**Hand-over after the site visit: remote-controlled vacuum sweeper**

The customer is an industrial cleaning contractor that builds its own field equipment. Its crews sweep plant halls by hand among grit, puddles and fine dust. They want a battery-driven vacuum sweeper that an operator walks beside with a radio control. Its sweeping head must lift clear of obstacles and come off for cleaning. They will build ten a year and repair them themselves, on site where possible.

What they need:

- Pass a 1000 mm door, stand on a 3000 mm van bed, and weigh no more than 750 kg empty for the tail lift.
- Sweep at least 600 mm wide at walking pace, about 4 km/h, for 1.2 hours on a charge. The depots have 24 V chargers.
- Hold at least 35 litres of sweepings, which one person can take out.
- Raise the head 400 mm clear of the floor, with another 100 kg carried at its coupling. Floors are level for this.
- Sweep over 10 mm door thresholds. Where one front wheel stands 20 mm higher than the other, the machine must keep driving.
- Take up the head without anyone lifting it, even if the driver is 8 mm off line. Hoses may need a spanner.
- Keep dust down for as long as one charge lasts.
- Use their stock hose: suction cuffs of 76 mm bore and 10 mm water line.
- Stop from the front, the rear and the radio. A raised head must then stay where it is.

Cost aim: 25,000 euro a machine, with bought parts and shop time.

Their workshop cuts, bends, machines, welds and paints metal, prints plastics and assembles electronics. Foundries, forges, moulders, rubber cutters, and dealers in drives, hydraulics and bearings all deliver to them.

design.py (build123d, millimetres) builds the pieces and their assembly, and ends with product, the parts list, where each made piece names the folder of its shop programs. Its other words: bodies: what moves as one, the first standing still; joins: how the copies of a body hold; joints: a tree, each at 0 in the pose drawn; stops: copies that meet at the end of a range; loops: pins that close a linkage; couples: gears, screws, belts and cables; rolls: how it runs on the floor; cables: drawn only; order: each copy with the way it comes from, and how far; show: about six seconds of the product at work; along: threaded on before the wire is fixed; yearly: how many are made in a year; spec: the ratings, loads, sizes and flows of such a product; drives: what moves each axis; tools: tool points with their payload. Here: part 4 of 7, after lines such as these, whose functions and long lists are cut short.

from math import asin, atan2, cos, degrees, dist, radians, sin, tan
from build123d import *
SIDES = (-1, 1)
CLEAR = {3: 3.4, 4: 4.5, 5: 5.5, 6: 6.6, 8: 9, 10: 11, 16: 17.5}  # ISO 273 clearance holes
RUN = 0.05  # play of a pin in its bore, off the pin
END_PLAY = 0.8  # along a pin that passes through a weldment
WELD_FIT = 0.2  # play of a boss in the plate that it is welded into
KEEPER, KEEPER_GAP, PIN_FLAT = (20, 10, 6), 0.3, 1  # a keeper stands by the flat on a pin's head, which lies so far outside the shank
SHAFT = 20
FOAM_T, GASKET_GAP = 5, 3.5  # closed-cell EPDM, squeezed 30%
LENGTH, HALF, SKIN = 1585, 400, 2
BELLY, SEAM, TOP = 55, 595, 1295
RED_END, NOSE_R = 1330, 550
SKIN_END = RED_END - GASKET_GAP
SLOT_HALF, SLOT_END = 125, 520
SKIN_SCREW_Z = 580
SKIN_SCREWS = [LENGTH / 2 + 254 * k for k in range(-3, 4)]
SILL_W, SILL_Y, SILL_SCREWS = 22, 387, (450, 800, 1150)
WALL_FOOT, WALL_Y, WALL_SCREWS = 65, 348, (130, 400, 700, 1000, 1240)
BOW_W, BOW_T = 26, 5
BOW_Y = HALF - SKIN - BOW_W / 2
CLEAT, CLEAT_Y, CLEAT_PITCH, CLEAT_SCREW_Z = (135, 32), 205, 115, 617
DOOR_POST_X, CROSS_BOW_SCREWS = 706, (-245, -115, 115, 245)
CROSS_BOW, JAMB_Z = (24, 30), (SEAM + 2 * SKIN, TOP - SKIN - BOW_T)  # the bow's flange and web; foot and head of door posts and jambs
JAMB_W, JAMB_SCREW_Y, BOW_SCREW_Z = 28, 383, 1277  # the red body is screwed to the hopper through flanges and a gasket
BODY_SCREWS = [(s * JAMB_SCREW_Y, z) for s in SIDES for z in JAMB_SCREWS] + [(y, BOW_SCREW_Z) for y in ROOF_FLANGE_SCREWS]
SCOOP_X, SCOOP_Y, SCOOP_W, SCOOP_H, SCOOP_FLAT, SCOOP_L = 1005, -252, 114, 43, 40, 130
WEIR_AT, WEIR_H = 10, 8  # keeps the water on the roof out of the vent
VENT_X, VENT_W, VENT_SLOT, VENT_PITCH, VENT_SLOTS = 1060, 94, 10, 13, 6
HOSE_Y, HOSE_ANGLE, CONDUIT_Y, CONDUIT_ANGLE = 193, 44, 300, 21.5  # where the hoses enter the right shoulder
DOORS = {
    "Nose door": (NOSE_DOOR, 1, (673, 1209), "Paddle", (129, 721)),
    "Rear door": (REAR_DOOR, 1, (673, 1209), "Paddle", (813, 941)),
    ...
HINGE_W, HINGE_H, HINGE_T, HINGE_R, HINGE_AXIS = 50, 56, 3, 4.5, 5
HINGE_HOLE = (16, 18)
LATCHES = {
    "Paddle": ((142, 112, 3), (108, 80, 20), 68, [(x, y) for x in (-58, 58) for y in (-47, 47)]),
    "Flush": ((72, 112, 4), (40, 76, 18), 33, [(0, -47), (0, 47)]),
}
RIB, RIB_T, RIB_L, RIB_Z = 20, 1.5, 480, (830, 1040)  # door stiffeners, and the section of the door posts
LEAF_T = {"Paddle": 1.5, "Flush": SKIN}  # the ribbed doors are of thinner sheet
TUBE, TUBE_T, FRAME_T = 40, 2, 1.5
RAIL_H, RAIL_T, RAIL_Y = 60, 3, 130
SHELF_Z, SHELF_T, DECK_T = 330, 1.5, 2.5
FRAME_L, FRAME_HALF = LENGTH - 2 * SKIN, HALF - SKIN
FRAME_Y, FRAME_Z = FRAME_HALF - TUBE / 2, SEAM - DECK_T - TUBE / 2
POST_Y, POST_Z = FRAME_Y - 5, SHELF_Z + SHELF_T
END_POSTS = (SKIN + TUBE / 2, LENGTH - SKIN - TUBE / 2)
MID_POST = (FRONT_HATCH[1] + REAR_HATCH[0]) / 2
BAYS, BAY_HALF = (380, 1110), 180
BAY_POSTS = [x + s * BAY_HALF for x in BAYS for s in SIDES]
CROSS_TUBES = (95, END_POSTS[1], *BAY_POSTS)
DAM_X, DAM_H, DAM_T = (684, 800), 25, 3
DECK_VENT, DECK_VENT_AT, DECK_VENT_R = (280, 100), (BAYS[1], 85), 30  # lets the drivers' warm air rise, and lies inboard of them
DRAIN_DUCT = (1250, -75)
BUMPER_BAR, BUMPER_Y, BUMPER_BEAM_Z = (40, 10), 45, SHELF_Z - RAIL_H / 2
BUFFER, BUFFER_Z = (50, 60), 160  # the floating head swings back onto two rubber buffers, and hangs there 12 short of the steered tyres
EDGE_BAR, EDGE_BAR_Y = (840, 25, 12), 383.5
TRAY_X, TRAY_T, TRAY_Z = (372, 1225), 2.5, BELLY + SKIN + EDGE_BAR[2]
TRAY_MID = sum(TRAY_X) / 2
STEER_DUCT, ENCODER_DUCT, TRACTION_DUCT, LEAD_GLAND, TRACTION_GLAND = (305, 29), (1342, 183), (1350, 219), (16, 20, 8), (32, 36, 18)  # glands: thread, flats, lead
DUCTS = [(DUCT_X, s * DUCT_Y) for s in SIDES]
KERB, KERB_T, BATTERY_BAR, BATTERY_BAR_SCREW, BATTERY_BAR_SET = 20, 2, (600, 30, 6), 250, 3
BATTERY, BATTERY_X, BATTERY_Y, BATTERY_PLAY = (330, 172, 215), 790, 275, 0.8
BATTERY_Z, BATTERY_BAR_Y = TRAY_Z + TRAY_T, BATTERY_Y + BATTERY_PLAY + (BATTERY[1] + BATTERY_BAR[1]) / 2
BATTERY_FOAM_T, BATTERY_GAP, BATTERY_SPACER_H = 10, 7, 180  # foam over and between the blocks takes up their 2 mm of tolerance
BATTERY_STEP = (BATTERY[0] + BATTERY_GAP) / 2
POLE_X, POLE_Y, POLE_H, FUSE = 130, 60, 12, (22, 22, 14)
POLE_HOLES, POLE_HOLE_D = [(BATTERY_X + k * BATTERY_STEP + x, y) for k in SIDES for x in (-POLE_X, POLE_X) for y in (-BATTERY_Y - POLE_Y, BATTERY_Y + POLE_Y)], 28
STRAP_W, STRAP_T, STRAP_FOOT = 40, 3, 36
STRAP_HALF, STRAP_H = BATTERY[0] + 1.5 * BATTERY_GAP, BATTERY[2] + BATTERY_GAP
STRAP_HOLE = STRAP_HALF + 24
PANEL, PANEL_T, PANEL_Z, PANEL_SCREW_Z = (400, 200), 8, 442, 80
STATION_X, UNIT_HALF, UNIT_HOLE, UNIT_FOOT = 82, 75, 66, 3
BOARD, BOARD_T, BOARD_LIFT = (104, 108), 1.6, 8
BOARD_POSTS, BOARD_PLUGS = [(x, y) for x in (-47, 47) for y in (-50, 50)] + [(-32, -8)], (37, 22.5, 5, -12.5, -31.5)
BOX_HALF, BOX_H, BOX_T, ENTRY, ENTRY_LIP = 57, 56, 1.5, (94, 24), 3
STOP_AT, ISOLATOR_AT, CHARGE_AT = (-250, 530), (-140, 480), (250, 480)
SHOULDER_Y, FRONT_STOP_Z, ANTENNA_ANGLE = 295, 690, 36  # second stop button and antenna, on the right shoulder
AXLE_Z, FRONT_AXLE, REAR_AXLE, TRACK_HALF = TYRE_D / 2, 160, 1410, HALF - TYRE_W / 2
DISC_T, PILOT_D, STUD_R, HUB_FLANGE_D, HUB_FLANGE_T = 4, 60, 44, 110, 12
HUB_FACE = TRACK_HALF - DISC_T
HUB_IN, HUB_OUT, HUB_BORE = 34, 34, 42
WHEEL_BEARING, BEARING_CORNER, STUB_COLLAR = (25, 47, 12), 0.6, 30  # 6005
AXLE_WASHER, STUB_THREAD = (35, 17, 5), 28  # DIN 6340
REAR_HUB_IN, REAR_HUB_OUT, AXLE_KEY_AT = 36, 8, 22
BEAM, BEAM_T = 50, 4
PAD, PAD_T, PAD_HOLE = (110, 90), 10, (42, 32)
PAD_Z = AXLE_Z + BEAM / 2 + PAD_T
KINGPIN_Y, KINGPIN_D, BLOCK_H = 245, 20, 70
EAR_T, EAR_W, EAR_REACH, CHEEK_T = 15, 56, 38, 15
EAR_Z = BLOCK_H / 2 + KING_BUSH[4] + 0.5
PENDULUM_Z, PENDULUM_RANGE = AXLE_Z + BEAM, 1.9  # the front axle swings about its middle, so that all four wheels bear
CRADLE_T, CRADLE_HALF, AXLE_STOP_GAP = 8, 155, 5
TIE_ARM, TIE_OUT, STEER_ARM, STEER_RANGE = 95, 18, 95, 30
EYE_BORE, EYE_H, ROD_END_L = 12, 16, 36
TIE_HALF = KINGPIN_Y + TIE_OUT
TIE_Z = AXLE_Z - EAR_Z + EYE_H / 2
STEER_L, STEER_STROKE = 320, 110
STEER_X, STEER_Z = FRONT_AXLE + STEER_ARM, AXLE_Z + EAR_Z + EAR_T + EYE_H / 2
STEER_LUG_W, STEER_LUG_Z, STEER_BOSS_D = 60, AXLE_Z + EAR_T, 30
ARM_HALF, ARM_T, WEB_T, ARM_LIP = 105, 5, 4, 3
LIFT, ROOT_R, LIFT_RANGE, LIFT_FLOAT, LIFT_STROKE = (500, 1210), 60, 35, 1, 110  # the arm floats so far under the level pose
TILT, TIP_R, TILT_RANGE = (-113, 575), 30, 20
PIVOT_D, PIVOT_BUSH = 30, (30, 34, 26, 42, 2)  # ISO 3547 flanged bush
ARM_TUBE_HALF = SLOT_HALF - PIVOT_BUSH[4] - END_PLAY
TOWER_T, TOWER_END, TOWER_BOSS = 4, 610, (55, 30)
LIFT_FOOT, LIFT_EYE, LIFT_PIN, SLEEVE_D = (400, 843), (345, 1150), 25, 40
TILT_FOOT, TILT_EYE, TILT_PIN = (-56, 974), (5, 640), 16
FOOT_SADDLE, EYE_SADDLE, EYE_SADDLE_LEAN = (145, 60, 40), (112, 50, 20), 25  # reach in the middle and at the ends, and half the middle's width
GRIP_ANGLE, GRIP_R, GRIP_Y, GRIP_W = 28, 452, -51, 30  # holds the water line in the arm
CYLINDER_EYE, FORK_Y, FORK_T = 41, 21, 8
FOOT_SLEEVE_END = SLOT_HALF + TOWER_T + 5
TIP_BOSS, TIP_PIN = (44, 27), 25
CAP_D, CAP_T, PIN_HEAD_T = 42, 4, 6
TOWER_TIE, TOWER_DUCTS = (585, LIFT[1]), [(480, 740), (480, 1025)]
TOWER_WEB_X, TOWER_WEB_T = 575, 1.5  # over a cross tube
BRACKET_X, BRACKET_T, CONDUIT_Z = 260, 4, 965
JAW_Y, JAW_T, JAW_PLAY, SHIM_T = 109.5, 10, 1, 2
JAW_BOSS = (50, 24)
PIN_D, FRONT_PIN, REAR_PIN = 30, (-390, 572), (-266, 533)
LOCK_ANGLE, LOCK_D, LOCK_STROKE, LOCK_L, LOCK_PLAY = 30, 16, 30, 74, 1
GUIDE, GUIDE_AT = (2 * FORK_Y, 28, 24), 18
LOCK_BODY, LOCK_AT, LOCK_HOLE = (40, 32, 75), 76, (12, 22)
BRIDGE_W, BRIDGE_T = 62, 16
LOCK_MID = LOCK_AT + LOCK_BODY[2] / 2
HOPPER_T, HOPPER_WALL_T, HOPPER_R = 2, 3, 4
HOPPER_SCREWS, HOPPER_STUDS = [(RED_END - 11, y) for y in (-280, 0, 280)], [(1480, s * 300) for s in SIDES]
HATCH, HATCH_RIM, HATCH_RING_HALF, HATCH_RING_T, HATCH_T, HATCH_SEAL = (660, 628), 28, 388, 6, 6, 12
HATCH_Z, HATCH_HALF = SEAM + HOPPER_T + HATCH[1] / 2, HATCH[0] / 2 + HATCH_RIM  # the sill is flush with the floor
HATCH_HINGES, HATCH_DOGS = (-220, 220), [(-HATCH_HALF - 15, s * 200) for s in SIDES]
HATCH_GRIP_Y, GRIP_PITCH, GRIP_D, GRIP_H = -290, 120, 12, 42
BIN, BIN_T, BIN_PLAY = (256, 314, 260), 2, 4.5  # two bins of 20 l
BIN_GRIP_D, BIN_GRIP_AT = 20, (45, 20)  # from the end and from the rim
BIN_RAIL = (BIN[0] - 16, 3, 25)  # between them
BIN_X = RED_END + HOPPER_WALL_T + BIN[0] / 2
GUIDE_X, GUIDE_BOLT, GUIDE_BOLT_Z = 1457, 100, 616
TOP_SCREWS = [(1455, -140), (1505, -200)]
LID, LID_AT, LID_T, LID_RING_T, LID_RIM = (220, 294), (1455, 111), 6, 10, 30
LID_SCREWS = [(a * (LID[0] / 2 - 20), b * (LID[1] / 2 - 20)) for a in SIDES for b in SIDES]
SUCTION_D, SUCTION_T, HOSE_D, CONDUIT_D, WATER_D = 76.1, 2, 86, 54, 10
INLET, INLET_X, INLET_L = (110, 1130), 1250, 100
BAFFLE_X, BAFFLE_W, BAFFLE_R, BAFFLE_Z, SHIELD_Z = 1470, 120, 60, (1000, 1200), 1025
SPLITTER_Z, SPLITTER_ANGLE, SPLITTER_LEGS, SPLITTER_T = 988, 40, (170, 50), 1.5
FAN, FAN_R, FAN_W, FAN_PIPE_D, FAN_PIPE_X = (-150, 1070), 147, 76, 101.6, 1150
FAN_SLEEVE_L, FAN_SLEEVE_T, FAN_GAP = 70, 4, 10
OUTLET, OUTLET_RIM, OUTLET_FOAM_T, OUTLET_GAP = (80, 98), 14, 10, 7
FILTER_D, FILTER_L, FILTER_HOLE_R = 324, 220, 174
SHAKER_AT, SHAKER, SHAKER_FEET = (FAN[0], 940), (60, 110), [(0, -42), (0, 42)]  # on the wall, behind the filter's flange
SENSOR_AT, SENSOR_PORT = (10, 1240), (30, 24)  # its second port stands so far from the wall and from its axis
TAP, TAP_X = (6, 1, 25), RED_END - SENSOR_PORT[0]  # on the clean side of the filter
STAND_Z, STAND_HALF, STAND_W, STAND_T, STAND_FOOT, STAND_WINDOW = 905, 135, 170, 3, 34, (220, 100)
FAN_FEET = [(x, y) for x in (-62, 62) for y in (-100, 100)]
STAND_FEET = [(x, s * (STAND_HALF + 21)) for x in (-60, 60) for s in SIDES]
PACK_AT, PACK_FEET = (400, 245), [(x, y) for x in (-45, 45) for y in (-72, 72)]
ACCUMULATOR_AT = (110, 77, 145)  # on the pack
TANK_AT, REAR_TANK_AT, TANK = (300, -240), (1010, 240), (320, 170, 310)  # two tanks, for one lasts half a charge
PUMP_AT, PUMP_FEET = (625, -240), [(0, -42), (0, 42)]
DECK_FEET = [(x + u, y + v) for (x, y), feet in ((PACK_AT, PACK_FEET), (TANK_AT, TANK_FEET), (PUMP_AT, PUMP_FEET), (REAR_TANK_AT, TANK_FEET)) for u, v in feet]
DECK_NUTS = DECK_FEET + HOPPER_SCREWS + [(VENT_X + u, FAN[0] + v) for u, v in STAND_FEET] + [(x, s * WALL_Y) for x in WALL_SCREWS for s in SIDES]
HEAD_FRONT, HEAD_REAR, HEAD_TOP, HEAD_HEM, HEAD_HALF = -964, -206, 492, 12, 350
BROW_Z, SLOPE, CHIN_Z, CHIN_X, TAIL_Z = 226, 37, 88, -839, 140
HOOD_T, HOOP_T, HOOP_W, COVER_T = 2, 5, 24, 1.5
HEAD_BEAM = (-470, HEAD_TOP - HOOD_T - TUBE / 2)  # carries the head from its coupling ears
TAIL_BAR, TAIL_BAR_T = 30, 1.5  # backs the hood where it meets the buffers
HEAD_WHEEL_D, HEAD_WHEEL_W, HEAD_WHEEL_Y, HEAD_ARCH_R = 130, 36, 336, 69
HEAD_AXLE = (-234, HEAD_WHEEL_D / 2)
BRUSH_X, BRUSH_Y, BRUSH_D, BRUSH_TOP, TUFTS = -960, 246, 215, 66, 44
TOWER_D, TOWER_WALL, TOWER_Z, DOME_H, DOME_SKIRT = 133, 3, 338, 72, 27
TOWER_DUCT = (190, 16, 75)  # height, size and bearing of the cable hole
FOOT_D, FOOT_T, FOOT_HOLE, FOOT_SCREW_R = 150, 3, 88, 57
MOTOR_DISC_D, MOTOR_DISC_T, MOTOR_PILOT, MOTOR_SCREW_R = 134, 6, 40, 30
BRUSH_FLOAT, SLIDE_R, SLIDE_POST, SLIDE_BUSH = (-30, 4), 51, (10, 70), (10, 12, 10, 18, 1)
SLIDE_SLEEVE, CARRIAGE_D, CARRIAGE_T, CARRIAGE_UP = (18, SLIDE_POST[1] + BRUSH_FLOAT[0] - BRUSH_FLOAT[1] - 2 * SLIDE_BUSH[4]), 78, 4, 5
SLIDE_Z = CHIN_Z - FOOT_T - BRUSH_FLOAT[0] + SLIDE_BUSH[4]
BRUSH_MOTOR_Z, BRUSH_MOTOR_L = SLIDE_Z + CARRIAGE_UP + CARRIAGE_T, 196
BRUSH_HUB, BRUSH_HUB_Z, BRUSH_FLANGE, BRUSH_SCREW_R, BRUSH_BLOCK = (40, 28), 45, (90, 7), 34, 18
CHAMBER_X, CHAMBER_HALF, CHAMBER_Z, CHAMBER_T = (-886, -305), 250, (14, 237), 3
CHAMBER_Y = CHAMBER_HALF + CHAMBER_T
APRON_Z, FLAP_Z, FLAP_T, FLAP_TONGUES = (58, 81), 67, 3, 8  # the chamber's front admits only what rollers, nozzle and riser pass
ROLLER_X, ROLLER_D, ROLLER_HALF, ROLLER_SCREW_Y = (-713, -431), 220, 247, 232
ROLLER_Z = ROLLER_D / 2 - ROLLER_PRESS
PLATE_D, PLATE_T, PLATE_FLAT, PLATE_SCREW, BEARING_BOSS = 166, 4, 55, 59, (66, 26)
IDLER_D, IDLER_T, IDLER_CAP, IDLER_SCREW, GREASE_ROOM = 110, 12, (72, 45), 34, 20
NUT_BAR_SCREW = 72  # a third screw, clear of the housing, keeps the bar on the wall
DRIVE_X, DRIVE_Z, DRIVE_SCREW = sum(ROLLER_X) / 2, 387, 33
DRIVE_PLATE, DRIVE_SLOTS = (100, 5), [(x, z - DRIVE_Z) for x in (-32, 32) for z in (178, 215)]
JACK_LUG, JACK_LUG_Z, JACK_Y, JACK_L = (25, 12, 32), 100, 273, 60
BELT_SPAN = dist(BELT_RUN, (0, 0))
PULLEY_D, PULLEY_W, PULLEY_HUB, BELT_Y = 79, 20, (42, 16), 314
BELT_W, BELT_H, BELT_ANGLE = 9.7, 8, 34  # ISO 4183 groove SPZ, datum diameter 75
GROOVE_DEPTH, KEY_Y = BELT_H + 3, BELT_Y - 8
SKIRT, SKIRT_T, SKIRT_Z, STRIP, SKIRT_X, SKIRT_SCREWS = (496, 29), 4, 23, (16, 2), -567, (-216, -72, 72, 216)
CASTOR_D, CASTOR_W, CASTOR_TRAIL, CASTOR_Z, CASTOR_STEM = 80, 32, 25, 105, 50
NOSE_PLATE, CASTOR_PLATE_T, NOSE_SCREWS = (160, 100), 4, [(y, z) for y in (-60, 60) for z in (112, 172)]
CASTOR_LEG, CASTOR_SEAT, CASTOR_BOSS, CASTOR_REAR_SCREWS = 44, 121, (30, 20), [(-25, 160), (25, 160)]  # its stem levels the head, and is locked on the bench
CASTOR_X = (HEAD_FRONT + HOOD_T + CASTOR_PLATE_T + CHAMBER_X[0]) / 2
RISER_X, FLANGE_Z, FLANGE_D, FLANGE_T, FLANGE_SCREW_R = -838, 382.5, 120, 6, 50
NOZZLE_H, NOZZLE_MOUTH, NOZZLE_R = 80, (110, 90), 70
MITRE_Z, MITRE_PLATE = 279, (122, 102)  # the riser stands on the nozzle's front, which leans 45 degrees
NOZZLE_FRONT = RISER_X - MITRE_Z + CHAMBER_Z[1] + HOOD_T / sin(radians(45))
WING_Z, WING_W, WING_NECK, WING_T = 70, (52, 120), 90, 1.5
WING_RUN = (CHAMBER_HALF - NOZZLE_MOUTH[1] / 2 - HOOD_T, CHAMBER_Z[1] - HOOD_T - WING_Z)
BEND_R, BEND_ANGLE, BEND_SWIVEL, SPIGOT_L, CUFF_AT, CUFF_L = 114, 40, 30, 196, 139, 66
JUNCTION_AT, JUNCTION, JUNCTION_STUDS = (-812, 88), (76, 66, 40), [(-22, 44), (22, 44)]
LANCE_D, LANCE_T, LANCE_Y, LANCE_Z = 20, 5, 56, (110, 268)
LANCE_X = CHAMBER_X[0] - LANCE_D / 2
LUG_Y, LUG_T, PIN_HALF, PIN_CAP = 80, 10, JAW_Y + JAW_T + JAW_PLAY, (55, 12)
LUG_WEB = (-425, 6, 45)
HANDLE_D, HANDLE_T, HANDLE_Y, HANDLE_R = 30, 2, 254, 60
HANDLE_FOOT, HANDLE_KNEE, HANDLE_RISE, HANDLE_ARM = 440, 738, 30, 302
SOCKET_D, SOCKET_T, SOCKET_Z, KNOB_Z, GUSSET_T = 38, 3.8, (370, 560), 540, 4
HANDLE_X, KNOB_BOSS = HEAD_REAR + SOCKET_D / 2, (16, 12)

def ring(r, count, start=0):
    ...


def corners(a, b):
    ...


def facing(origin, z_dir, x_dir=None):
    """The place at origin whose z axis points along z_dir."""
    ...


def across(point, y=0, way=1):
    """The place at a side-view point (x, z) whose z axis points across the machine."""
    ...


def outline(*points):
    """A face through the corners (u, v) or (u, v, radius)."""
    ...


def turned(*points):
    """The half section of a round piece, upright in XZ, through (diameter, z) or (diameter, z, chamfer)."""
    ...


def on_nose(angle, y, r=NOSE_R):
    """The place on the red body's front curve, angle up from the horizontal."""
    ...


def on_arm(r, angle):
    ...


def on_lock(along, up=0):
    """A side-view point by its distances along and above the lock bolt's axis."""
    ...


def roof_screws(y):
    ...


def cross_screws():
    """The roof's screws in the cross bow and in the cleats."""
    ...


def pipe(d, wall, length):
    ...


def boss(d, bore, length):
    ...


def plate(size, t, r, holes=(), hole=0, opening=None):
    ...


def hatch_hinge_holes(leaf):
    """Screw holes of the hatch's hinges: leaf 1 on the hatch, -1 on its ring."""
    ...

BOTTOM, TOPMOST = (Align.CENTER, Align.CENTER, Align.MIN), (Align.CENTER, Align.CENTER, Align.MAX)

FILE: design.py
def make_belt():
    """One pulley turns about z at the origin, the other toward +x."""
    span, inner = BELT_SPAN, BELT_W / 2 - BELT_H * tan(radians(BELT_ANGLE / 2))
    section = outline((PULLEY_D / 2, -BELT_W / 2), (PULLEY_D / 2, BELT_W / 2), (PULLEY_D / 2 - BELT_H, inner), (PULLEY_D / 2 - BELT_H, -inner))
    with BuildPart() as p:
        for x, way in ((0, 1), (span, -1)):
            face = Plane((x, 0, 0), x_dir=(0, way, 0), z_dir=(way, 0, 0)) * section
            extrude(face, span, dir=(way, 0, 0))
            revolve(face, Axis((x, 0, 0), (0, 0, 1)), 180)
    return p.part


def make_head_wheel_centre():
    with BuildPart() as p:
        add(boss(92, SHAFT, HEAD_WHEEL_W))
        with BuildSketch(Plane.XY.offset(HEAD_WHEEL_W)):
            Circle(38)
            Circle(19, mode=Mode.SUBTRACT)
            with PolarLocations(28, 6):
                Rectangle(30, 8, mode=Mode.SUBTRACT)
        extrude(amount=-8, mode=Mode.SUBTRACT)
    return p.part


def make_head_wheel_tread():
    with BuildPart() as p:
        with BuildSketch(Plane.XZ):
            add(outline((46, 1), (HEAD_WHEEL_D / 2, 1, 9), (HEAD_WHEEL_D / 2, HEAD_WHEEL_W - 1, 9), (46, HEAD_WHEEL_W - 1)))
        revolve(axis=Axis.Z)
    return p.part


def make_castor_stem():
    with BuildPart() as p:
        with BuildSketch():
            RegularPolygon(36 / 2, 6, major_radius=False)
        extrude(amount=-6)
        revolve(turned((0, CASTOR_STEM), (16, CASTOR_STEM, 0.6), (16, -10), (26, -10), (26, -13), (0, -13)), Axis.Z)
    return p.part


def make_castor_fork():
    drop = CASTOR_Z - CASTOR_D / 2
    with BuildPart() as p:
        with BuildSketch(Plane.XZ):
            add(outline((-22, -6.1), (22, -6.1), (CASTOR_TRAIL + 13, -drop - 11, 9), (CASTOR_TRAIL - 11, -drop - 11, 9), (-22, -20)))
        extrude(amount=CASTOR_W / 2 + 4, both=True)
        with Locations((0, 0, -9.9)):
            Box(2 * CASTOR_D, CASTOR_W + 0.4, CASTOR_Z, align=TOPMOST, mode=Mode.SUBTRACT)
        Hole(8.05)
        with Locations(across((CASTOR_TRAIL, -drop))):
            Cylinder(5, CASTOR_W + 12)
    return p.part


def make_castor_wheel():
    with BuildPart() as p:
        revolve(turned((10.1, -CASTOR_W / 2), (CASTOR_D, -CASTOR_W / 2, 3), (CASTOR_D, CASTOR_W / 2, 3), (10.1, CASTOR_W / 2)), Axis.Z)
    return p.part


def make_weld_bend():
    with BuildPart() as p:
        with BuildSketch():
            Circle(SUCTION_D / 2)
            Circle(SUCTION_D / 2 - SUCTION_T, mode=Mode.SUBTRACT)
        revolve(axis=Axis((BEND_R, 0, 0), (0, 1, 0)), revolution_arc=BEND_ANGLE)
    return p.part


def make_hose_cuff():
    return pipe(HOSE_D + 2, (HOSE_D + 2 - 76) / 2, CUFF_L)


def make_hose_clamp():
    with BuildPart() as p:
        with BuildSketch():
            Circle(HOSE_D / 2 + 4)
            RectangleRounded(HOSE_D + 54, 18, 3)
            Circle(HOSE_D / 2 + 0.2, mode=Mode.SUBTRACT)  # squeezes the cuff by 13%
        extrude(amount=22)
        with Locations(*[across((s * (HOSE_D / 2 + 17), 11)) for s in SIDES]):
            Cylinder(4, 50)
        with BuildSketch(*[Plane(across((s * (HOSE_D / 2 + 17), 11))) for s in SIDES]):
            RegularPolygon(6.5, 6, major_radius=False)
        extrude(amount=16, both=True)
    return p.part


def make_junction_box():
    with BuildPart() as p:
        add(plate(JUNCTION[:2], JUNCTION[2], 8))
        Cylinder(CONDUIT_D / 2 + 3, JUNCTION[2] + 14, align=BOTTOM)
        with BuildSketch():
            with Locations(*JUNCTION_STUDS):
                RectangleRounded(18, 24, 3)
                Circle(CLEAR[6] / 2, mode=Mode.SUBTRACT)
        extrude(amount=4)
    return p.part


def make_water_coupling():
    with BuildPart() as p:
        revolve(turned((6, -10), (12, -10), (12, 0), (18, 0), (18, 8), (13, 8), (13, 14), (21, 14), (21, 36), (14, 36), (14, 42), (19, 42), (19, 50), (13, 50), (13, 80), (6, 80)), Axis.Z)
    return p.part


def make_spray_nozzle():
    with BuildPart() as p:
        revolve(turned((6, -10), (12, -10), (12, 0), (16, 0), (16, 12, 3), (1.2, 12), (1.2, 8), (6, 8)), Axis.Z)
    return p.part


def make_grease_nipple():
    with BuildPart() as p:
        revolve(turned((0, -6), (6, -6), (6, 0), (9, 0), (9, 8), (6, 8), (6, 44), (9, 44), (9, 50), (4.5, 50), (4.5, 54), (6.5, 56), (4, 60), (0, 60)), Axis.Z)
    return p.part


# ---- Where each copy stands; of a pair, the left one comes first ----

DOWN, FLIP = Rot(180, 0, 0), {-1: Rot(180, 0, 0), 1: Location()}
OUTWARD = {-1: Rot(0, 0, 180), 1: Location()}


def lengthwise(x, y, z, way=1):
    return facing((x, y, z), (way, 0, 0))


def both(point, y, way=1):
    """A place on each side of the machine, facing outward (or inward, for way -1), with its y axis up."""
    return [facing((point[0], s * y, point[1]), (0, s * way, 0), (-s * way, 0, 0)) for s in SIDES]


def sheets(y):
    return [Pos(0, s * y, 0) for s in SIDES]


def spread(places, points=((0, 0),), z=0, turn=Location()):
    return [place * Pos(u, v, z) * turn for place in places for u, v in points]


def aimed(point, foot, eye):
    return Pos(point[0], 0, point[1]) * Rot(0, degrees(atan2(eye[0] - foot[0], eye[1] - foot[1])), 0)


def lock_place(along, up=0, turn=0):
    x, z = on_lock(along, up)
    return facing((x, 0, z), (cos(radians(LOCK_ANGLE + turn)), 0, sin(radians(LOCK_ANGLE + turn))), (0, 1, 0))


def door_place(door, s, point, y):
    return facing((point[0], s * y, point[1]), (0, s, 0), (1 - 2 * DOORS[door][1], 0, 0))


LEAVES = [(door, s) for door in DOORS for s in SIDES]
HINGES = [door_place(door, s, (DOORS[door][0][DOORS[door][1]], z), HALF) for door, s in LEAVES for z in DOORS[door][2]]
LATCH_PLACES = {kind: [door_place(door, s, DOORS[door][4], HALF + SKIN) for door, s in LEAVES if DOORS[door][3] == kind] for kind in LATCHES}
FRONT_HUBS, REAR_HUBS = both((FRONT_AXLE, AXLE_Z), HUB_FACE), both((REAR_AXLE, AXLE_Z), HUB_FACE)
KINGPINS = [Pos(FRONT_AXLE, s * KINGPIN_Y, AXLE_Z) for s in SIDES]
TIE_EYES = [Pos(FRONT_AXLE - TIE_ARM, s * TIE_HALF, TIE_Z) for s in SIDES]
STEER_EYES = [Pos(STEER_X, STEER_L - KINGPIN_Y, STEER_Z), Pos(STEER_X, -KINGPIN_Y, STEER_Z)]
AXLE_PADS = [Pos(REAR_AXLE, s * RAIL_Y, PAD_Z) for s in SIDES]
PENDULUM = lengthwise(FRONT_AXLE, 0, PENDULUM_Z)
PANELS = [both((x, PANEL_Z), RAIL_Y + TUBE / 2)[k] for x, k in ((BAYS[1], 0), (BAYS[1], 1), (BAYS[0], 1))]
STATIONS = spread(PANELS, [(-STATION_X, 0), (STATION_X, 0)], PANEL_T)
DEVICES = [*[lengthwise(LENGTH, *at) for at in (STOP_AT, ISOLATOR_AT, CHARGE_AT)], lengthwise(0, SHOULDER_Y, FRONT_STOP_Z, -1)]
ANTENNA = on_nose(ANTENNA_ANGLE, SHOULDER_Y)
COVER_ENDS = spread(STATIONS[:1], [(s * (UNIT_HALF - BOX_T / 2), 0) for s in SIDES])
HATCH_PLACE, LID_PLACE = lengthwise(LENGTH, 0, HATCH_Z), Pos(*LID_AT, TOP)
HATCH_STEP = GASKET_GAP + HATCH_T
HATCH_LEAVES = spread([HATCH_PLACE], [(HATCH_HALF, z) for z in HATCH_HINGES], HATCH_RING_T, OUTWARD[-1])
HATCH_LATCHES, HATCH_GRIP = spread([HATCH_PLACE], HATCH_DOGS, HATCH_RING_T), HATCH_PLACE * Pos(HATCH_GRIP_Y, 0, HATCH_RING_T + HATCH_STEP)
BINS = [Pos(BIN_X, s * ((BIN_RAIL[1] + BIN[1]) / 2 + BIN_PLAY), SEAM + HOPPER_T) for s in SIDES]
GUIDE_SEATS = [both((GUIDE_X + x, GUIDE_BOLT_Z), HALF)[k] for k in (0, 1) for x in (-GUIDE_BOLT, GUIDE_BOLT)]
SHAKER_PLACE = lengthwise(RED_END, *SHAKER_AT, -1)
FILTER_PLACE = lengthwise(RED_END + HOPPER_WALL_T, *FAN)
ARM_PINS = [across(LIFT, SLOT_HALF + TOWER_BOSS[1]), across(LIFT_FOOT, FOOT_SLEEVE_END), across(LIFT_EYE, ARM_HALF + 3)]
PIN_ENDS = [*[facing((pin.position.X, -pin.position.Y - END_PLAY, pin.position.Z), (0, -1, 0)) for pin in ARM_PINS], *both(TILT, ARM_HALF - TIP_BOSS[1], -1)]
BRUSHES = [Pos(BRUSH_X, s * BRUSH_Y, 0) for s in SIDES]
BRUSH_SHOULDERS = spread(BRUSHES, z=BRUSH_HUB_Z + BRUSH_HUB[1], turn=DOWN)
MOTOR_DISCS = spread(BRUSHES, z=CHIN_Z - FOOT_T - MOTOR_DISC_T)
CARRIAGES, SLIDES = spread(BRUSHES, z=BRUSH_MOTOR_Z - CARRIAGE_T), spread(BRUSHES, ring(SLIDE_R, 2), SLIDE_Z)
ROLLERS = [facing((x, 0, ROLLER_Z), (0, s, 0), (0, 0, -1)) for x, s in zip(ROLLER_X, SIDES)]
DRIVES = [facing((DRIVE_X, 0, DRIVE_Z), (0, s, 0), (0, 0, -1)) for s in SIDES]
DRIVEN_ENDS = [both((x, ROLLER_Z), CHAMBER_Y)[k] for k, x in enumerate(ROLLER_X)]
IDLE_ENDS = [both((x, ROLLER_Z), CHAMBER_Y)[1 - k] for k, x in enumerate(ROLLER_X)]
DRIVE_PLATES = both((DRIVE_X, DRIVE_Z), CHAMBER_Y)
JACKS = [Pos(DRIVE_X, s * JACK_Y, 0) for s in SIDES]
PULLEYS = spread(ROLLERS + DRIVES, z=BELT_Y, turn=DOWN)
SKIRTS = [*both((SKIRT_X, SKIRT_Z), CHAMBER_Y), lengthwise(CHAMBER_X[1], 0, SKIRT_Z)]
FLAP = facing((CHIN_X, 0, FLAP_Z), (-1, 0, 0), (0, -1, 0))
STRIPS = spread(SKIRTS, z=SKIRT_T) + spread([FLAP], z=FLAP_T)
BEARING_SIDES = [side for k in (0, 1) for end, x in ((DRIVEN_ENDS[k], PLATE_SCREW), (IDLE_ENDS[k], IDLER_SCREW)) for side in spread([end], [(-x, 0), (x, 0)])]
ELBOW = Pos(RISER_X, 0, FLANGE_Z + 2 * FLANGE_T + GASKET_GAP)
BEND = ELBOW * Rot(0, 0, BEND_SWIVEL)
SPIGOT = BEND * Pos(BEND_R, 0, 0) * Rot(0, BEND_ANGLE, 0) * Pos(-BEND_R, 0, 0)
CASTOR = Pos(CASTOR_X, 0, CASTOR_Z)
HEAD_WHEELS = both(HEAD_AXLE, HEAD_WHEEL_Y)
SHAFT_ENDS = [*spread(REAR_HUBS, z=REAR_HUB_OUT), *spread(BRUSHES, z=BRUSH_HUB_Z, turn=DOWN), *spread(HEAD_WHEELS, z=HEAD_WHEEL_W + 0.3)]
SMALL_PIN_ENDS = [*spread(KINGPINS, z=-EAR_Z - EAR_T - END_PLAY, turn=DOWN), PENDULUM * Pos(0, 0, EAR_Z + CRADLE_T + END_PLAY)]
TILT_PINS, AXLE_PINS = [across(at, FORK_Y + FORK_T) for at in (TILT_FOOT, TILT_EYE)], [*spread(KINGPINS, z=EAR_Z + EAR_T), PENDULUM * DOWN * Pos(0, 0, EAR_Z + CRADLE_T)]
KEPT_PINS = zip(ARM_PINS + TILT_PINS + AXLE_PINS, (PIVOT_D, LIFT_PIN, LIFT_PIN, TILT_PIN, TILT_PIN, KINGPIN_D, KINGPIN_D, KINGPIN_D))
# The poles lie outboard, so the right string is the left one turned round. Of each string, the block with the free minus pole comes first.
BATTERIES = [Pos(BATTERY_X, s * BATTERY_Y, BATTERY_Z) * OUTWARD[-s] * Pos(k * BATTERY_STEP, 0, 0) for s in SIDES for k in SIDES]
MINUS_POLES, PLUS_POLES = [spread(BATTERIES, [(s * POLE_X, -POLE_Y)], BATTERY[2] + POLE_H) for s in SIDES]
SKIN_SEATS = [both((x, SKIN_SCREW_Z), FRAME_HALF)[k] for k in (0, 1) for x in SKIN_SCREWS]
BODY_SEATS, BOW_SEATS = [lengthwise(RED_END, *at, -1) for at in BODY_SCREWS], [lengthwise(DOOR_POST_X - RIB / 2, s * (FRAME_HALF - RIB / 2), BOW_SCREW_Z, -1) for s in SIDES]
HOPPER_FEET, FILTER_SEATS = spread([Pos(0, 0, SEAM)], HOPPER_STUDS, turn=DOWN), spread([FILTER_PLACE], ring(FILTER_HOLE_R, 4, 45))
JUNCTION_SEATS, FAN_SEATS = spread([Pos(*JUNCTION_AT, CHAMBER_Z[1])], JUNCTION_STUDS), spread([Pos(VENT_X, FAN[0], STAND_Z)], FAN_FEET)
CASTOR_SEATS = [*[lengthwise(HEAD_FRONT, y, z, -1) for y, z in NOSE_SCREWS], *[lengthwise(CHAMBER_X[0] + HOOD_T, y, z) for y, z in CASTOR_REAR_SCREWS]]
RISER_TOP, FAN_SLEEVE = Pos(RISER_X, 0, FLANGE_Z + FLANGE_T), lengthwise(FAN_PIPE_X - (FAN_GAP + FAN_SLEEVE_L) / 2, *FAN)
LINE_GRIP = Pos(0, GRIP_Y, 0) * facing((on_arm(GRIP_R, GRIP_ANGLE)[0], 0, on_arm(GRIP_R, GRIP_ANGLE)[1]), (sin(radians(GRIP_ANGLE)), 0, cos(radians(GRIP_ANGLE))),
                                       (-cos(radians(GRIP_ANGLE)), 0, sin(radians(GRIP_ANGLE)))) * Pos(0, 0, -WEB_T / 2)
SQUEEZE = FOAM_T - GASKET_GAP  # foam is drawn as cut, so far into what presses it

PLACES = {
    # Chassis
    "Rail": [lengthwise(SKIN, s * RAIL_Y, SHELF_Z - RAIL_H / 2) for s in SIDES],
    "Axle post": spread(AXLE_PADS, z=PAD_T),
    "Axle pad": AXLE_PADS,
    "Battery tray": [Location()],
    "Tray kerb": [lengthwise(TRAY_X[0] + 2 * TRAY_T, s * (BATTERY_Y - BATTERY_PLAY - (BATTERY[1] + KERB) / 2), BATTERY_Z + KERB / 2) for s in SIDES],
    "Edge bar": [Pos(TRAY_MID, s * EDGE_BAR_Y, TRAY_Z - EDGE_BAR[2] / 2) * FLIP[s] for s in SIDES],
    "Tray nut": spread([Pos(BATTERY_X, 0, TRAY_Z)], corners(STRAP_HOLE, BATTERY_Y), turn=DOWN),
    "Cradle cheek": [PENDULUM * Pos(0, 0, z) for z in (-EAR_Z - CRADLE_T, EAR_Z)],
    "Cradle tie": [lengthwise(FRONT_AXLE - EAR_Z, s * RAIL_Y, SHELF_Z - RAIL_H - TUBE / 2) for s in SIDES],
    "Bumper beam": [across((SKIN + BUMPER_BAR[1] + TUBE / 2, BUMPER_BEAM_Z), TUBE / 2 - RAIL_Y)],
    "Bumper bar": [lengthwise(SKIN, s * BUMPER_Y, BUFFER_Z) for s in SIDES],
    "Buffer": [lengthwise(SKIN, s * BUMPER_Y, BUFFER_Z, -1) for s in SIDES],
    "Shelf": [Pos(0, 0, SHELF_Z)],
    "Post": [*[Pos(x, s * POST_Y, POST_Z) for s in SIDES for x in (*END_POSTS, MID_POST)], *[Pos(x, -RAIL_Y, POST_Z) for x in BAY_POSTS[:2]]],
    "Panel post": [Pos(x, s * RAIL_Y, POST_Z) * OUTWARD[s] for s, posts in ((-1, BAY_POSTS[2:]), (1, BAY_POSTS[2:]), (1, BAY_POSTS[:2])) for x in posts],
    "Top rail": [facing((LENGTH / 2 - s * FRAME_L / 2, s * FRAME_Y, FRAME_Z), (s, 0, 0), (0, s, 0)) for s in SIDES],
    "Cross tube": [across((x, FRAME_Z), TUBE / 2 - FRAME_Y) for x in CROSS_TUBES],
    "Deck": [Pos(0, 0, SEAM - DECK_T)],
    "Deck nut": spread([Pos(0, 0, SEAM - DECK_T)], DECK_NUTS, turn=DOWN),
    "Deck dam": [Pos(x, 0, SEAM) for x in DAM_X],
    "Vent collar": [Pos(*DECK_VENT_AT, SEAM) * OUTWARD[s] for s in SIDES],
    "Roof cleat": [lengthwise(SKIN + BOW_T, s * CLEAT_Y, SEAM + CLEAT[1] / 2, -1) for s in SIDES],
    "Relief ramp": [Location()],
    "Relief cheek": sheets(SLOT_HALF + SKIN / 2),
    "Rivet nut": SKIN_SEATS + spread(PANELS, corners(BAY_HALF, PANEL_SCREW_Z)),
    "Front panel": [Location()],
    "Rear panel": [Pos(LENGTH - SKIN, 0, 0)],
    "Tower": sheets(SLOT_HALF + TOWER_T / 2),
    "Tower tie": [across(TOWER_TIE, -SLOT_HALF)],
    "Tower web": [Pos(TOWER_WEB_X, 0, 0)],
    "Tower boss": both(LIFT, SLOT_HALF),
    "Foot sleeve": both(LIFT_FOOT, FORK_Y),
    "Foot saddle": [aimed(LIFT_FOOT, LIFT_EYE, LIFT_FOOT)],
    "Conduit bracket": [Pos(BRACKET_X, CONDUIT_Y, CONDUIT_Z)],
    "Pin keeper": [pin * Pos(-d / 2 - PIN_FLAT - KEEPER_GAP, 0, 0) * Rot(0, 0, 90) for pin, d in KEPT_PINS],
    # Running gear
    "Axle beam": [across((FRONT_AXLE, AXLE_Z), BEAM / 2 - KINGPIN_Y)],
    "Axle stop": [Pos(FRONT_AXLE, s * RAIL_Y, PAD_Z - PAD_T) for s in SIDES],
    "Actuator lug": [Pos(STEER_X, STEER_L - KINGPIN_Y, STEER_LUG_Z)],
    "Actuator boss": [Pos(STEER_X, STEER_L - KINGPIN_Y, STEER_LUG_Z)],
    "Axle bolt": spread(AXLE_PADS, corners(*PAD_HOLE), -PAD_T, DOWN),
    "Kingpin block": spread([*KINGPINS, PENDULUM], z=-BLOCK_H / 2),
    "Kingpin bush": [k * FLIP[s] * Pos(0, 0, BLOCK_H / 2) for k in (*KINGPINS, PENDULUM) for s in SIDES],
    "Track arm": [k * Pos(0, 0, -EAR_Z - EAR_T / 2) * FLIP[s] for k, s in zip(KINGPINS, SIDES)],
    "Steering lever": [KINGPINS[0] * Pos(0, 0, EAR_Z + EAR_T / 2) * OUTWARD[-1]],
    "Knuckle ear": [KINGPINS[1] * Pos(0, 0, EAR_Z + EAR_T / 2)],
    "Knuckle cheek": both((FRONT_AXLE, AXLE_Z), KINGPIN_Y + EAR_REACH),
    "Stub axle": spread(FRONT_HUBS, z=-HUB_IN),
    "Kingpin": AXLE_PINS[:2],
    "Pendulum pin": AXLE_PINS[2:],
    "Front hub": FRONT_HUBS,
    "Hub spacer": spread(FRONT_HUBS, z=WHEEL_BEARING[2] - HUB_IN),
    "Wheel bearing inner": [h * Pos(0, 0, z) for h in FRONT_HUBS for z in (-HUB_IN, HUB_OUT - WHEEL_BEARING[2])],
    "Axle washer": spread(FRONT_HUBS, z=HUB_OUT),
    "Axle nut": spread(FRONT_HUBS, z=HUB_OUT + AXLE_WASHER[2]),
    "Tie rod": [across((FRONT_AXLE - TIE_ARM, TIE_Z))],
    "Rod end": [e * Rot(0, 0, -90 * s) for e, s in zip(TIE_EYES, SIDES)],
    "Rod end ball": TIE_EYES,
    "Rod end nut": both((FRONT_AXLE - TIE_ARM, TIE_Z), TIE_HALF - ROD_END_L),
    "Shoulder screw": spread(TIE_EYES + STEER_EYES, z=-EYE_H / 2),
    "Steering actuator": [STEER_EYES[0] * Rot(0, 0, -90)],
    "Steering rod": [STEER_EYES[1] * Rot(0, 0, -90)],
    "Transaxle": [Pos(REAR_AXLE, 0, AXLE_Z)],
    "Half shaft": spread(REAR_HUBS, z=-REAR_HUB_IN),
    "Rear hub": REAR_HUBS,
    "Rim": spread(FRONT_HUBS + REAR_HUBS, z=DISC_T),
    "Wheel bolt": spread(FRONT_HUBS + REAR_HUBS, ring(STUD_R, 4, 45), DISC_T),
    "Axle key": spread(REAR_HUBS, z=AXLE_KEY_AT - REAR_HUB_IN),
    "Key": [*spread(BRUSH_SHOULDERS, z=12), *spread(ROLLERS + DRIVES, z=KEY_Y)],
    "Pin cap": PIN_ENDS + SHAFT_ENDS,
    "Cap screw": spread(PIN_ENDS + SHAFT_ENDS, z=CAP_T),
    "Pin washer": SMALL_PIN_ENDS,
    "Pin screw": spread(SMALL_PIN_ENDS, z=2),
    # Supply and controls
    "Battery": BATTERIES,
    "Battery fuse": PLUS_POLES[1::2],
    "Battery strap": [Pos(BATTERY_X, s * BATTERY_Y, BATTERY_Z) for s in SIDES],
    "Battery pad": [Pos(BATTERY_X, s * BATTERY_Y, BATTERY_Z + STRAP_H - BATTERY_FOAM_T) for s in SIDES],
    "Battery spacer": [lengthwise(BATTERY_X + x, s * BATTERY_Y, BATTERY_Z + BATTERY[2] / 2, way) for s in SIDES for x, way in ((-STRAP_HALF, 1), (-BATTERY_GAP / 2, 1), (STRAP_HALF, -1))],
    "Strap screw": spread([Pos(BATTERY_X, 0, BATTERY_Z)], corners(STRAP_HOLE, BATTERY_Y), STRAP_T),
    "Battery bar": [Pos(BATTERY_X, s * BATTERY_BAR_Y, BATTERY_Z) for s in SIDES],
    "Battery bar screw": spread([Pos(BATTERY_X, 0, BATTERY_Z)], corners(BATTERY_BAR_SCREW, BATTERY_BAR_Y), BATTERY_BAR[2]),
    "Control panel": PANELS[:1],
    "Drive panel": PANELS[1:],
    "Panel screw": spread(PANELS, corners(BAY_HALF, PANEL_SCREW_Z), PANEL_T),
    "Board spacer": spread(STATIONS[:1], BOARD_POSTS),
    "Control board": spread(STATIONS[:1], z=BOARD_LIFT),
    "Board screw": spread(STATIONS[:1], BOARD_POSTS, BOARD_LIFT + BOARD_T),
    "Board cover": STATIONS[:1],
    "Cover front": COVER_ENDS[:1],
    "Cover back": COVER_ENDS[1:],
    "Cable entry": COVER_ENDS[:1],
    "Cover screw": spread(STATIONS[:1], corners(UNIT_HOLE, UNIT_HOLE), BOX_T),
    "Contactor unit": STATIONS[1:2],
    "Traction driver": STATIONS[2:3],
    "Fan driver": STATIONS[3:4],
    "Radio receiver": STATIONS[4:5],
    "DC motor driver": STATIONS[5:],
    "Unit screw": spread(STATIONS[1:], corners(UNIT_HOLE, UNIT_HOLE), UNIT_FOOT),
    "Stop button": DEVICES[::3],
    "Key switch": DEVICES[1:2],
    "Charging socket": DEVICES[2:3],
    "Antenna": [ANTENNA],
    "Panel nut": spread(DEVICES, z=-SKIN, turn=DOWN) + spread([ANTENNA], z=-SKIN - 0.2, turn=DOWN),
    "Shelf grommet": [Pos(*at, SHELF_Z) for at in DUCTS],

    "Lead gland": [Pos(*at, POST_Z) for at in (STEER_DUCT, ENCODER_DUCT, DRAIN_DUCT)] + [Pos(*DRAIN_DUCT, SEAM)],
    "Lead gland nut": [Pos(*at, SHELF_Z) * DOWN for at in (STEER_DUCT, ENCODER_DUCT, DRAIN_DUCT)] + [Pos(*DRAIN_DUCT, SEAM - DECK_T) * DOWN],
    "Traction gland": [Pos(*TRACTION_DUCT, POST_Z)],
    "Traction gland nut": [Pos(*TRACTION_DUCT, SHELF_Z) * DOWN],
    "Shelf plug": [Pos(*at, SHELF_Z) for at in POLE_HOLES],
    "Deck grommet": [Pos(*at, SEAM - DECK_T) for at in DUCTS],
    "Tower grommet": [place for at in TOWER_DUCTS for place in both(at, SLOT_HALF)],
    "Conduit socket": [lengthwise(BRACKET_X, CONDUIT_Y, CONDUIT_Z, -1)],
    "Conduit nut": [lengthwise(BRACKET_X + BRACKET_T, CONDUIT_Y, CONDUIT_Z)],
    "Hydraulic pack": [Pos(*PACK_AT, SEAM)],
    "Water tank": [Pos(*TANK_AT, SEAM), Pos(*REAR_TANK_AT, SEAM) * OUTWARD[-1]],
    "Water pump": [Pos(*PUMP_AT, SEAM)],
    "Accumulator": [Pos(*PACK_AT, SEAM) * Pos(*ACCUMULATOR_AT)],
    "Deck screw": spread([Pos(0, 0, SEAM)], DECK_FEET, 5),
    # Arm and coupler
    "Arm side": sheets(ARM_HALF - ARM_T / 2),
    "Arm back": [Location()],
    "Arm belly": [Location()],
    "Tilt lug": sheets(FORK_Y + FORK_T / 2),
    "Arm tube": [across(LIFT)],
    "Eye sleeve": both(LIFT_EYE, FORK_Y),
    "Eye saddle": [Pos(LIFT_EYE[0], 0, LIFT_EYE[1]) * Rot(0, -EYE_SADDLE_LEAN, 0)],
    "Line grip": [LINE_GRIP],
    "Tip boss": both(TILT, ARM_HALF, -1),
    "Pivot bush": both(LIFT, ARM_TUBE_HALF) + both(TILT, JAW_Y, -1),
    "Arm pin": ARM_PINS[:1],
    "Foot pin": ARM_PINS[1:2],
    "Eye pin": ARM_PINS[2:],
    "Lift cylinder": [aimed(LIFT_FOOT, LIFT_FOOT, LIFT_EYE)],
    "Lift rod": [aimed(LIFT_EYE, LIFT_FOOT, LIFT_EYE)],
    "Tilt cylinder": [aimed(TILT_FOOT, TILT_FOOT, TILT_EYE)],
    "Tilt rod": [aimed(TILT_EYE, TILT_FOOT, TILT_EYE)],
    "Tilt cylinder pin": TILT_PINS,
    "Pin clip": spread(TILT_PINS, z=-2 * (FORK_Y + FORK_T) - END_PLAY - RUN / 2, turn=Rot(0, 180, 0)),
    "Jaw plate": sheets(JAW_Y + JAW_T / 2),
    "Jaw boss": both(TILT, JAW_Y),
    "Coupler pin": both(TILT, JAW_Y + JAW_BOSS[1] + 0.5),
    "Coupler shim": both(TILT, ARM_HALF),
    "Coupler fork": sheets(FORK_Y + FORK_T / 2),
    "Coupler bridge": [lock_place(LOCK_MID, -LOCK_BODY[1] / 2 - BRIDGE_T, 90)],
    "Lock guide": [lock_place(GUIDE_AT)],
    "Lock bolt": [lock_place(0)],
    "Lock cylinder": [lock_place(LOCK_AT)],
    "Lock rod": [lock_place(LOCK_L)],
    "Lock screw": spread([lock_place(LOCK_MID, -LOCK_BODY[1] / 2 - BRIDGE_T, 90)], corners(*LOCK_HOLE), turn=DOWN),
    # Hopper and fan
    "Hopper floor": [Pos(0, 0, SEAM)],
    "Hopper shell": [Location()],
    "Hopper wall": [Pos(RED_END, 0, 0)],
    "Hopper top": [Pos(0, 0, TOP - HOPPER_T)],
    "Inlet spigot": [lengthwise(INLET_X, *INLET)],
    "Fan pipe": [lengthwise(FAN_PIPE_X, *FAN)],
    "Pressure tap": [Pos(TAP_X, FAN[0], FAN[1] + FAN_PIPE_D / 2 - 2)],
    "Baffle": [Pos(0, INLET[0], 0)],
    "Filter shield": [Pos(0, INLET[0] - BAFFLE_W / 2, 0)],
    "Splitter": [Pos(RED_END + HOPPER_WALL_T, INLET[0], SPLITTER_Z) * Rot(SPLITTER_ANGLE, 0, 0)],
    "Hatch ring": [HATCH_PLACE],
    "Hatch gasket": spread([HATCH_PLACE], z=HATCH_RING_T),
    "Hatch": spread([HATCH_PLACE], z=HATCH_RING_T + GASKET_GAP),
    "Ring leaf": HATCH_LEAVES,
    "Hatch leaf": HATCH_LEAVES,
    "Ring leaf screw": spread([HATCH_PLACE], hatch_hinge_holes(-1), HATCH_RING_T + HINGE_T),
    "Hatch leaf screw": spread([HATCH_PLACE], hatch_hinge_holes(1), HATCH_RING_T + HATCH_STEP + HINGE_T),
    "Dog spindle": HATCH_LATCHES,
    "Hatch dog": HATCH_LATCHES,
    "Hatch grip": [HATCH_GRIP],
    "Grip screw": spread([HATCH_GRIP], [(0, s * GRIP_PITCH / 2) for s in SIDES], -HATCH_T, DOWN),
    "Bin": BINS,
    "Bin rail": [Pos(BIN_X, 0, SEAM + HOPPER_T + BIN_RAIL[2] / 2)],
    "Bin end": spread(BINS, [(s * (BIN[0] - BIN_T) / 2, 0) for s in SIDES]),
    "Bin grip": [tub * across((s * (BIN[0] / 2 - BIN_GRIP_AT[0]), BIN[2] - BIN_GRIP_AT[1]), BIN_T - BIN[1] / 2) for tub in BINS for s in SIDES],
    "Bin guide": [Pos(GUIDE_X, 0, 0) * OUTWARD[s] for s in SIDES],
    "Guide nut": spread(GUIDE_SEATS, z=-HOPPER_T - BIN_T, turn=DOWN),
    "Guide bolt": GUIDE_SEATS,
    "Top nut": spread([Pos(0, 0, TOP - HOPPER_T)], TOP_SCREWS, turn=DOWN),
    "Top screw": spread([Pos(0, 0, TOP)], TOP_SCREWS),
    "Gasket spacer": spread([LID_PLACE], LID_SCREWS, LID_RING_T) + spread([RISER_TOP], ring(FLANGE_SCREW_R, 6)) + BODY_SEATS,
    "Lid ring": [LID_PLACE],
    "Lid gasket": spread([LID_PLACE], z=LID_RING_T),
    "Lid": spread([LID_PLACE], z=LID_RING_T + GASKET_GAP),
    "Lid screw": spread([LID_PLACE], LID_SCREWS, LID_RING_T + GASKET_GAP + LID_T),
    "Hopper screw": spread([Pos(0, 0, SEAM)], HOPPER_SCREWS, HOPPER_T),
    "Filter": [FILTER_PLACE],
    "Weld stud": HOPPER_FEET,
    "Filter stud": spread(FILTER_SEATS, z=-HOPPER_WALL_T),
    "Hopper nut": spread(HOPPER_FEET, z=DECK_T),
    "Filter nut": spread(FILTER_SEATS, z=4),
    "Shaker": [SHAKER_PLACE],
    "Shaker stud": spread([SHAKER_PLACE], SHAKER_FEET, -HOPPER_WALL_T),
    "Shaker nut": spread([SHAKER_PLACE], SHAKER_FEET, 4),
    "Sensor nut": [lengthwise(RED_END + HOPPER_WALL_T, *SENSOR_AT)],
    "Pressure sensor": [lengthwise(RED_END, *SENSOR_AT, -1)],
    "Fan leg": [Pos(VENT_X, FAN[0], SEAM) * OUTWARD[s] for s in SIDES],
    "Stand screw": spread([Pos(VENT_X, FAN[0], SEAM)], STAND_FEET, STAND_T),
    "Fan housing": [Pos(VENT_X, *FAN)],
    "Fan impeller": [lengthwise(VENT_X, *FAN)],
    "Fan screw": spread(FAN_SEATS, z=6),
    "Fan nut": spread(FAN_SEATS, z=-STAND_T, turn=DOWN),
    "Fan sleeve": [FAN_SLEEVE],
    "Sleeve clamp": [FAN_SLEEVE * Pos(0, 0, z) * Rot(0, 0, 180) for z in (8, FAN_SLEEVE_L - 20)],
    "Outlet gasket": [Pos(VENT_X, SCOOP_Y, TOP - SKIN - (OUTLET_GAP + OUTLET_FOAM_T) / 2)],
    # Bodywork
    "Lower side left": [Location()],
    "Lower side right": [Location()],
    "Skin screw": spread(SKIN_SEATS, z=SKIN),
    "Sill screw": [Pos(x, s * SILL_Y, BELLY) * DOWN for s in SIDES for x in SILL_SCREWS],
    "Upper side left": [Location()],
    "Upper side right": [Location()],
    "Wall screw": [Pos(x, s * WALL_Y, SEAM + SKIN) for s in SIDES for x in WALL_SCREWS],
    "Roof bow": sheets(BOW_Y),
    "Door post": [Pos(DOOR_POST_X, s * (FRAME_HALF - RIB / 2), JAMB_Z[0]) for s in SIDES],
    "Door post nut": BOW_SEATS,
    "Cross bow": [Pos(DOOR_POST_X, 0, 0)],
    "Bow nut": [Pos(DOOR_POST_X, y, TOP - 2 * SKIN) * DOWN for y in CROSS_BOW_SCREWS],
    "Bow screw": spread(BOW_SEATS, z=SKIN),
    "Rear jamb": [Pos(SKIN_END - SKIN / 2, 0, 0) * OUTWARD[s] for s in SIDES],
    "Roof flange": [Pos(SKIN_END - SKIN / 2, 0, 0)],
    "Body gasket": [Pos(RED_END, 0, 0)],
    "Body nut": spread(BODY_SEATS, z=-HOPPER_WALL_T, turn=DOWN),
    "Body screw": spread(BODY_SEATS, z=GASKET_GAP + SKIN),
    "Roof": [Location()],
    "Hose trim": [Location()],
    "Conduit trim": [Location()],
    "Slot trim": [Location()],
    "Roof screw": roof_screws(-BOW_Y) + roof_screws(BOW_Y) + cross_screws(),
    "Scoop top": [Pos(SCOOP_X, SCOOP_Y, TOP)],
    "Scoop side": [Pos(SCOOP_X, SCOOP_Y + s * (SCOOP_W - SKIN) / 2, TOP) for s in SIDES],
    "Scoop weir": [Pos(SCOOP_X + WEIR_AT, SCOOP_Y, TOP)],
    **{door: sheets(HALF + SKIN - LEAF_T[DOORS[door][3]] / 2) for door in DOORS},
    "Door rib": [lengthwise(DOORS[door][0][1] - RIB - RIB_L, s * (HALF + SKIN - LEAF_T["Paddle"] - RIB / 2), z) for door, s in LEAVES[:4] for z in RIB_Z],
    "Body leaf": HINGES,
    "Door leaf": HINGES,
    "Body leaf nut": spread(HINGES, [(-HINGE_HOLE[0], s * HINGE_HOLE[1]) for s in SIDES], -SKIN, DOWN),
    "Door leaf nut": [nut for k, (door, _) in enumerate(LEAVES) for nut in spread(HINGES[2 * k:2 * k + 2], [(HINGE_HOLE[0], s * HINGE_HOLE[1]) for s in SIDES], SKIN - LEAF_T[DOORS[door][3]], DOWN)],
    "Paddle latch nut": spread(LATCH_PLACES["Paddle"], LATCHES["Paddle"][3], -LEAF_T["Paddle"], DOWN),
    "Body leaf screw": spread(HINGES, [(-HINGE_HOLE[0], s * HINGE_HOLE[1]) for s in SIDES], HINGE_T),
    "Door leaf screw": spread(HINGES, [(HINGE_HOLE[0], s * HINGE_HOLE[1]) for s in SIDES], SKIN + HINGE_T),
    **{f"{kind} latch{part}": LATCH_PLACES[kind] for kind in LATCHES for part in ("", " bolt")},
    "Paddle latch screw": spread(LATCH_PLACES["Paddle"], LATCHES["Paddle"][3], LATCHES["Paddle"][0][2]),
    "Flush latch nut": spread(LATCH_PLACES["Flush"], LATCHES["Flush"][3], -SKIN, DOWN),
    # Sweeping head
    "Chamber roof": [Location()],
    "Chamber side left": sheets(CHAMBER_HALF + CHAMBER_T / 2)[:1],
    "Chamber side right": sheets(CHAMBER_HALF + CHAMBER_T / 2)[1:],
    "Chamber nut": spread(DRIVE_PLATES, DRIVE_SLOTS, -CHAMBER_T, DOWN),
    "Skirt nut": spread(SKIRTS[:2], [(x, 0) for x in SKIRT_SCREWS], -CHAMBER_T, DOWN) + spread([SKIRTS[2], FLAP], [(x, 0) for x in SKIRT_SCREWS], -HOOD_T, DOWN),
    "Nut bar": spread(BEARING_SIDES, z=-CHAMBER_T, turn=Rot(0, 180, 0)),
    "Nut bar screw": spread(BEARING_SIDES, [(0, NUT_BAR_SCREW)]),
    "Nozzle lid": [Location()],
    "Nozzle cheek": sheets((NOZZLE_MOUTH[1] + HOOD_T) / 2),
    "Nozzle front": [Pos(NOZZLE_FRONT, 0, CHAMBER_Z[1]) * Rot(0, -45, 0)],
    "Nozzle wing": [Pos(DRIVE_X, s * CHAMBER_HALF, WING_Z) * Rot(0, 0, -90 * s) * Rot(0, -degrees(atan2(WING_RUN[1], WING_RUN[0])), 0) for s in SIDES],
    "Head axle": [across(HEAD_AXLE)],
    "Riser": [Pos(RISER_X, 0, MITRE_Z)],
    "Riser flange": [Pos(RISER_X, 0, FLANGE_Z)],
    "Spray lance": [Pos(LANCE_X, LANCE_Y, LANCE_Z[0])],
    "Hood": [Location()],
    "Head beam": [across(HEAD_BEAM, -HEAD_HALF)],
    "Tail bar": [across((HEAD_REAR - HOOD_T - TAIL_BAR / 2, TAIL_Z + TAIL_BAR / 2), -CHAMBER_HALF)],
    "Side hoop": sheets(HEAD_HALF + HOOP_T / 2),
    "Tower foot": [b * Pos(0, 0, CHIN_Z - FOOT_T / 2) * FLIP[s] for b, s in zip(BRUSHES, SIDES)],
    "Tower foot nut": spread(BRUSHES, ring(FOOT_SCREW_R, 4, 45), CHIN_Z),
    "Brush tower": [b * Pos(0, 0, CHIN_Z) * Rot(0, 0, -s * TOWER_DUCT[2]) for b, s in zip(BRUSHES, SIDES)],
    "Tower cap": spread(BRUSHES, z=TOWER_Z),
    "Roof pad": sheets(LUG_Y + LUG_T / 2) + sheets(HANDLE_Y),
    "Coupling ear": sheets(LUG_Y + LUG_T / 2),
    "Ear web": [Pos(LUG_WEB[0], 0, HEAD_TOP)],
    "Ear boss": both(FRONT_PIN, LUG_Y + LUG_T),
    "Front pin": [across(FRONT_PIN)],
    "Rear pin": [across(REAR_PIN)],
    "Pin collar": both(FRONT_PIN, PIN_HALF),
    "Collar bolt": both(FRONT_PIN, PIN_HALF + PIN_CAP[1]),
    "Handle gusset": sheets(HANDLE_Y),
    "Handle socket": [Pos(HANDLE_X, s * HANDLE_Y, SOCKET_Z[0]) * OUTWARD[s] for s in SIDES],
    "Knob boss": both((HANDLE_X, KNOB_Z), HANDLE_Y + SOCKET_D / 2 - SOCKET_T + WELD_FIT),
    "Handle": [Pos(HANDLE_X, 0, HANDLE_FOOT)],
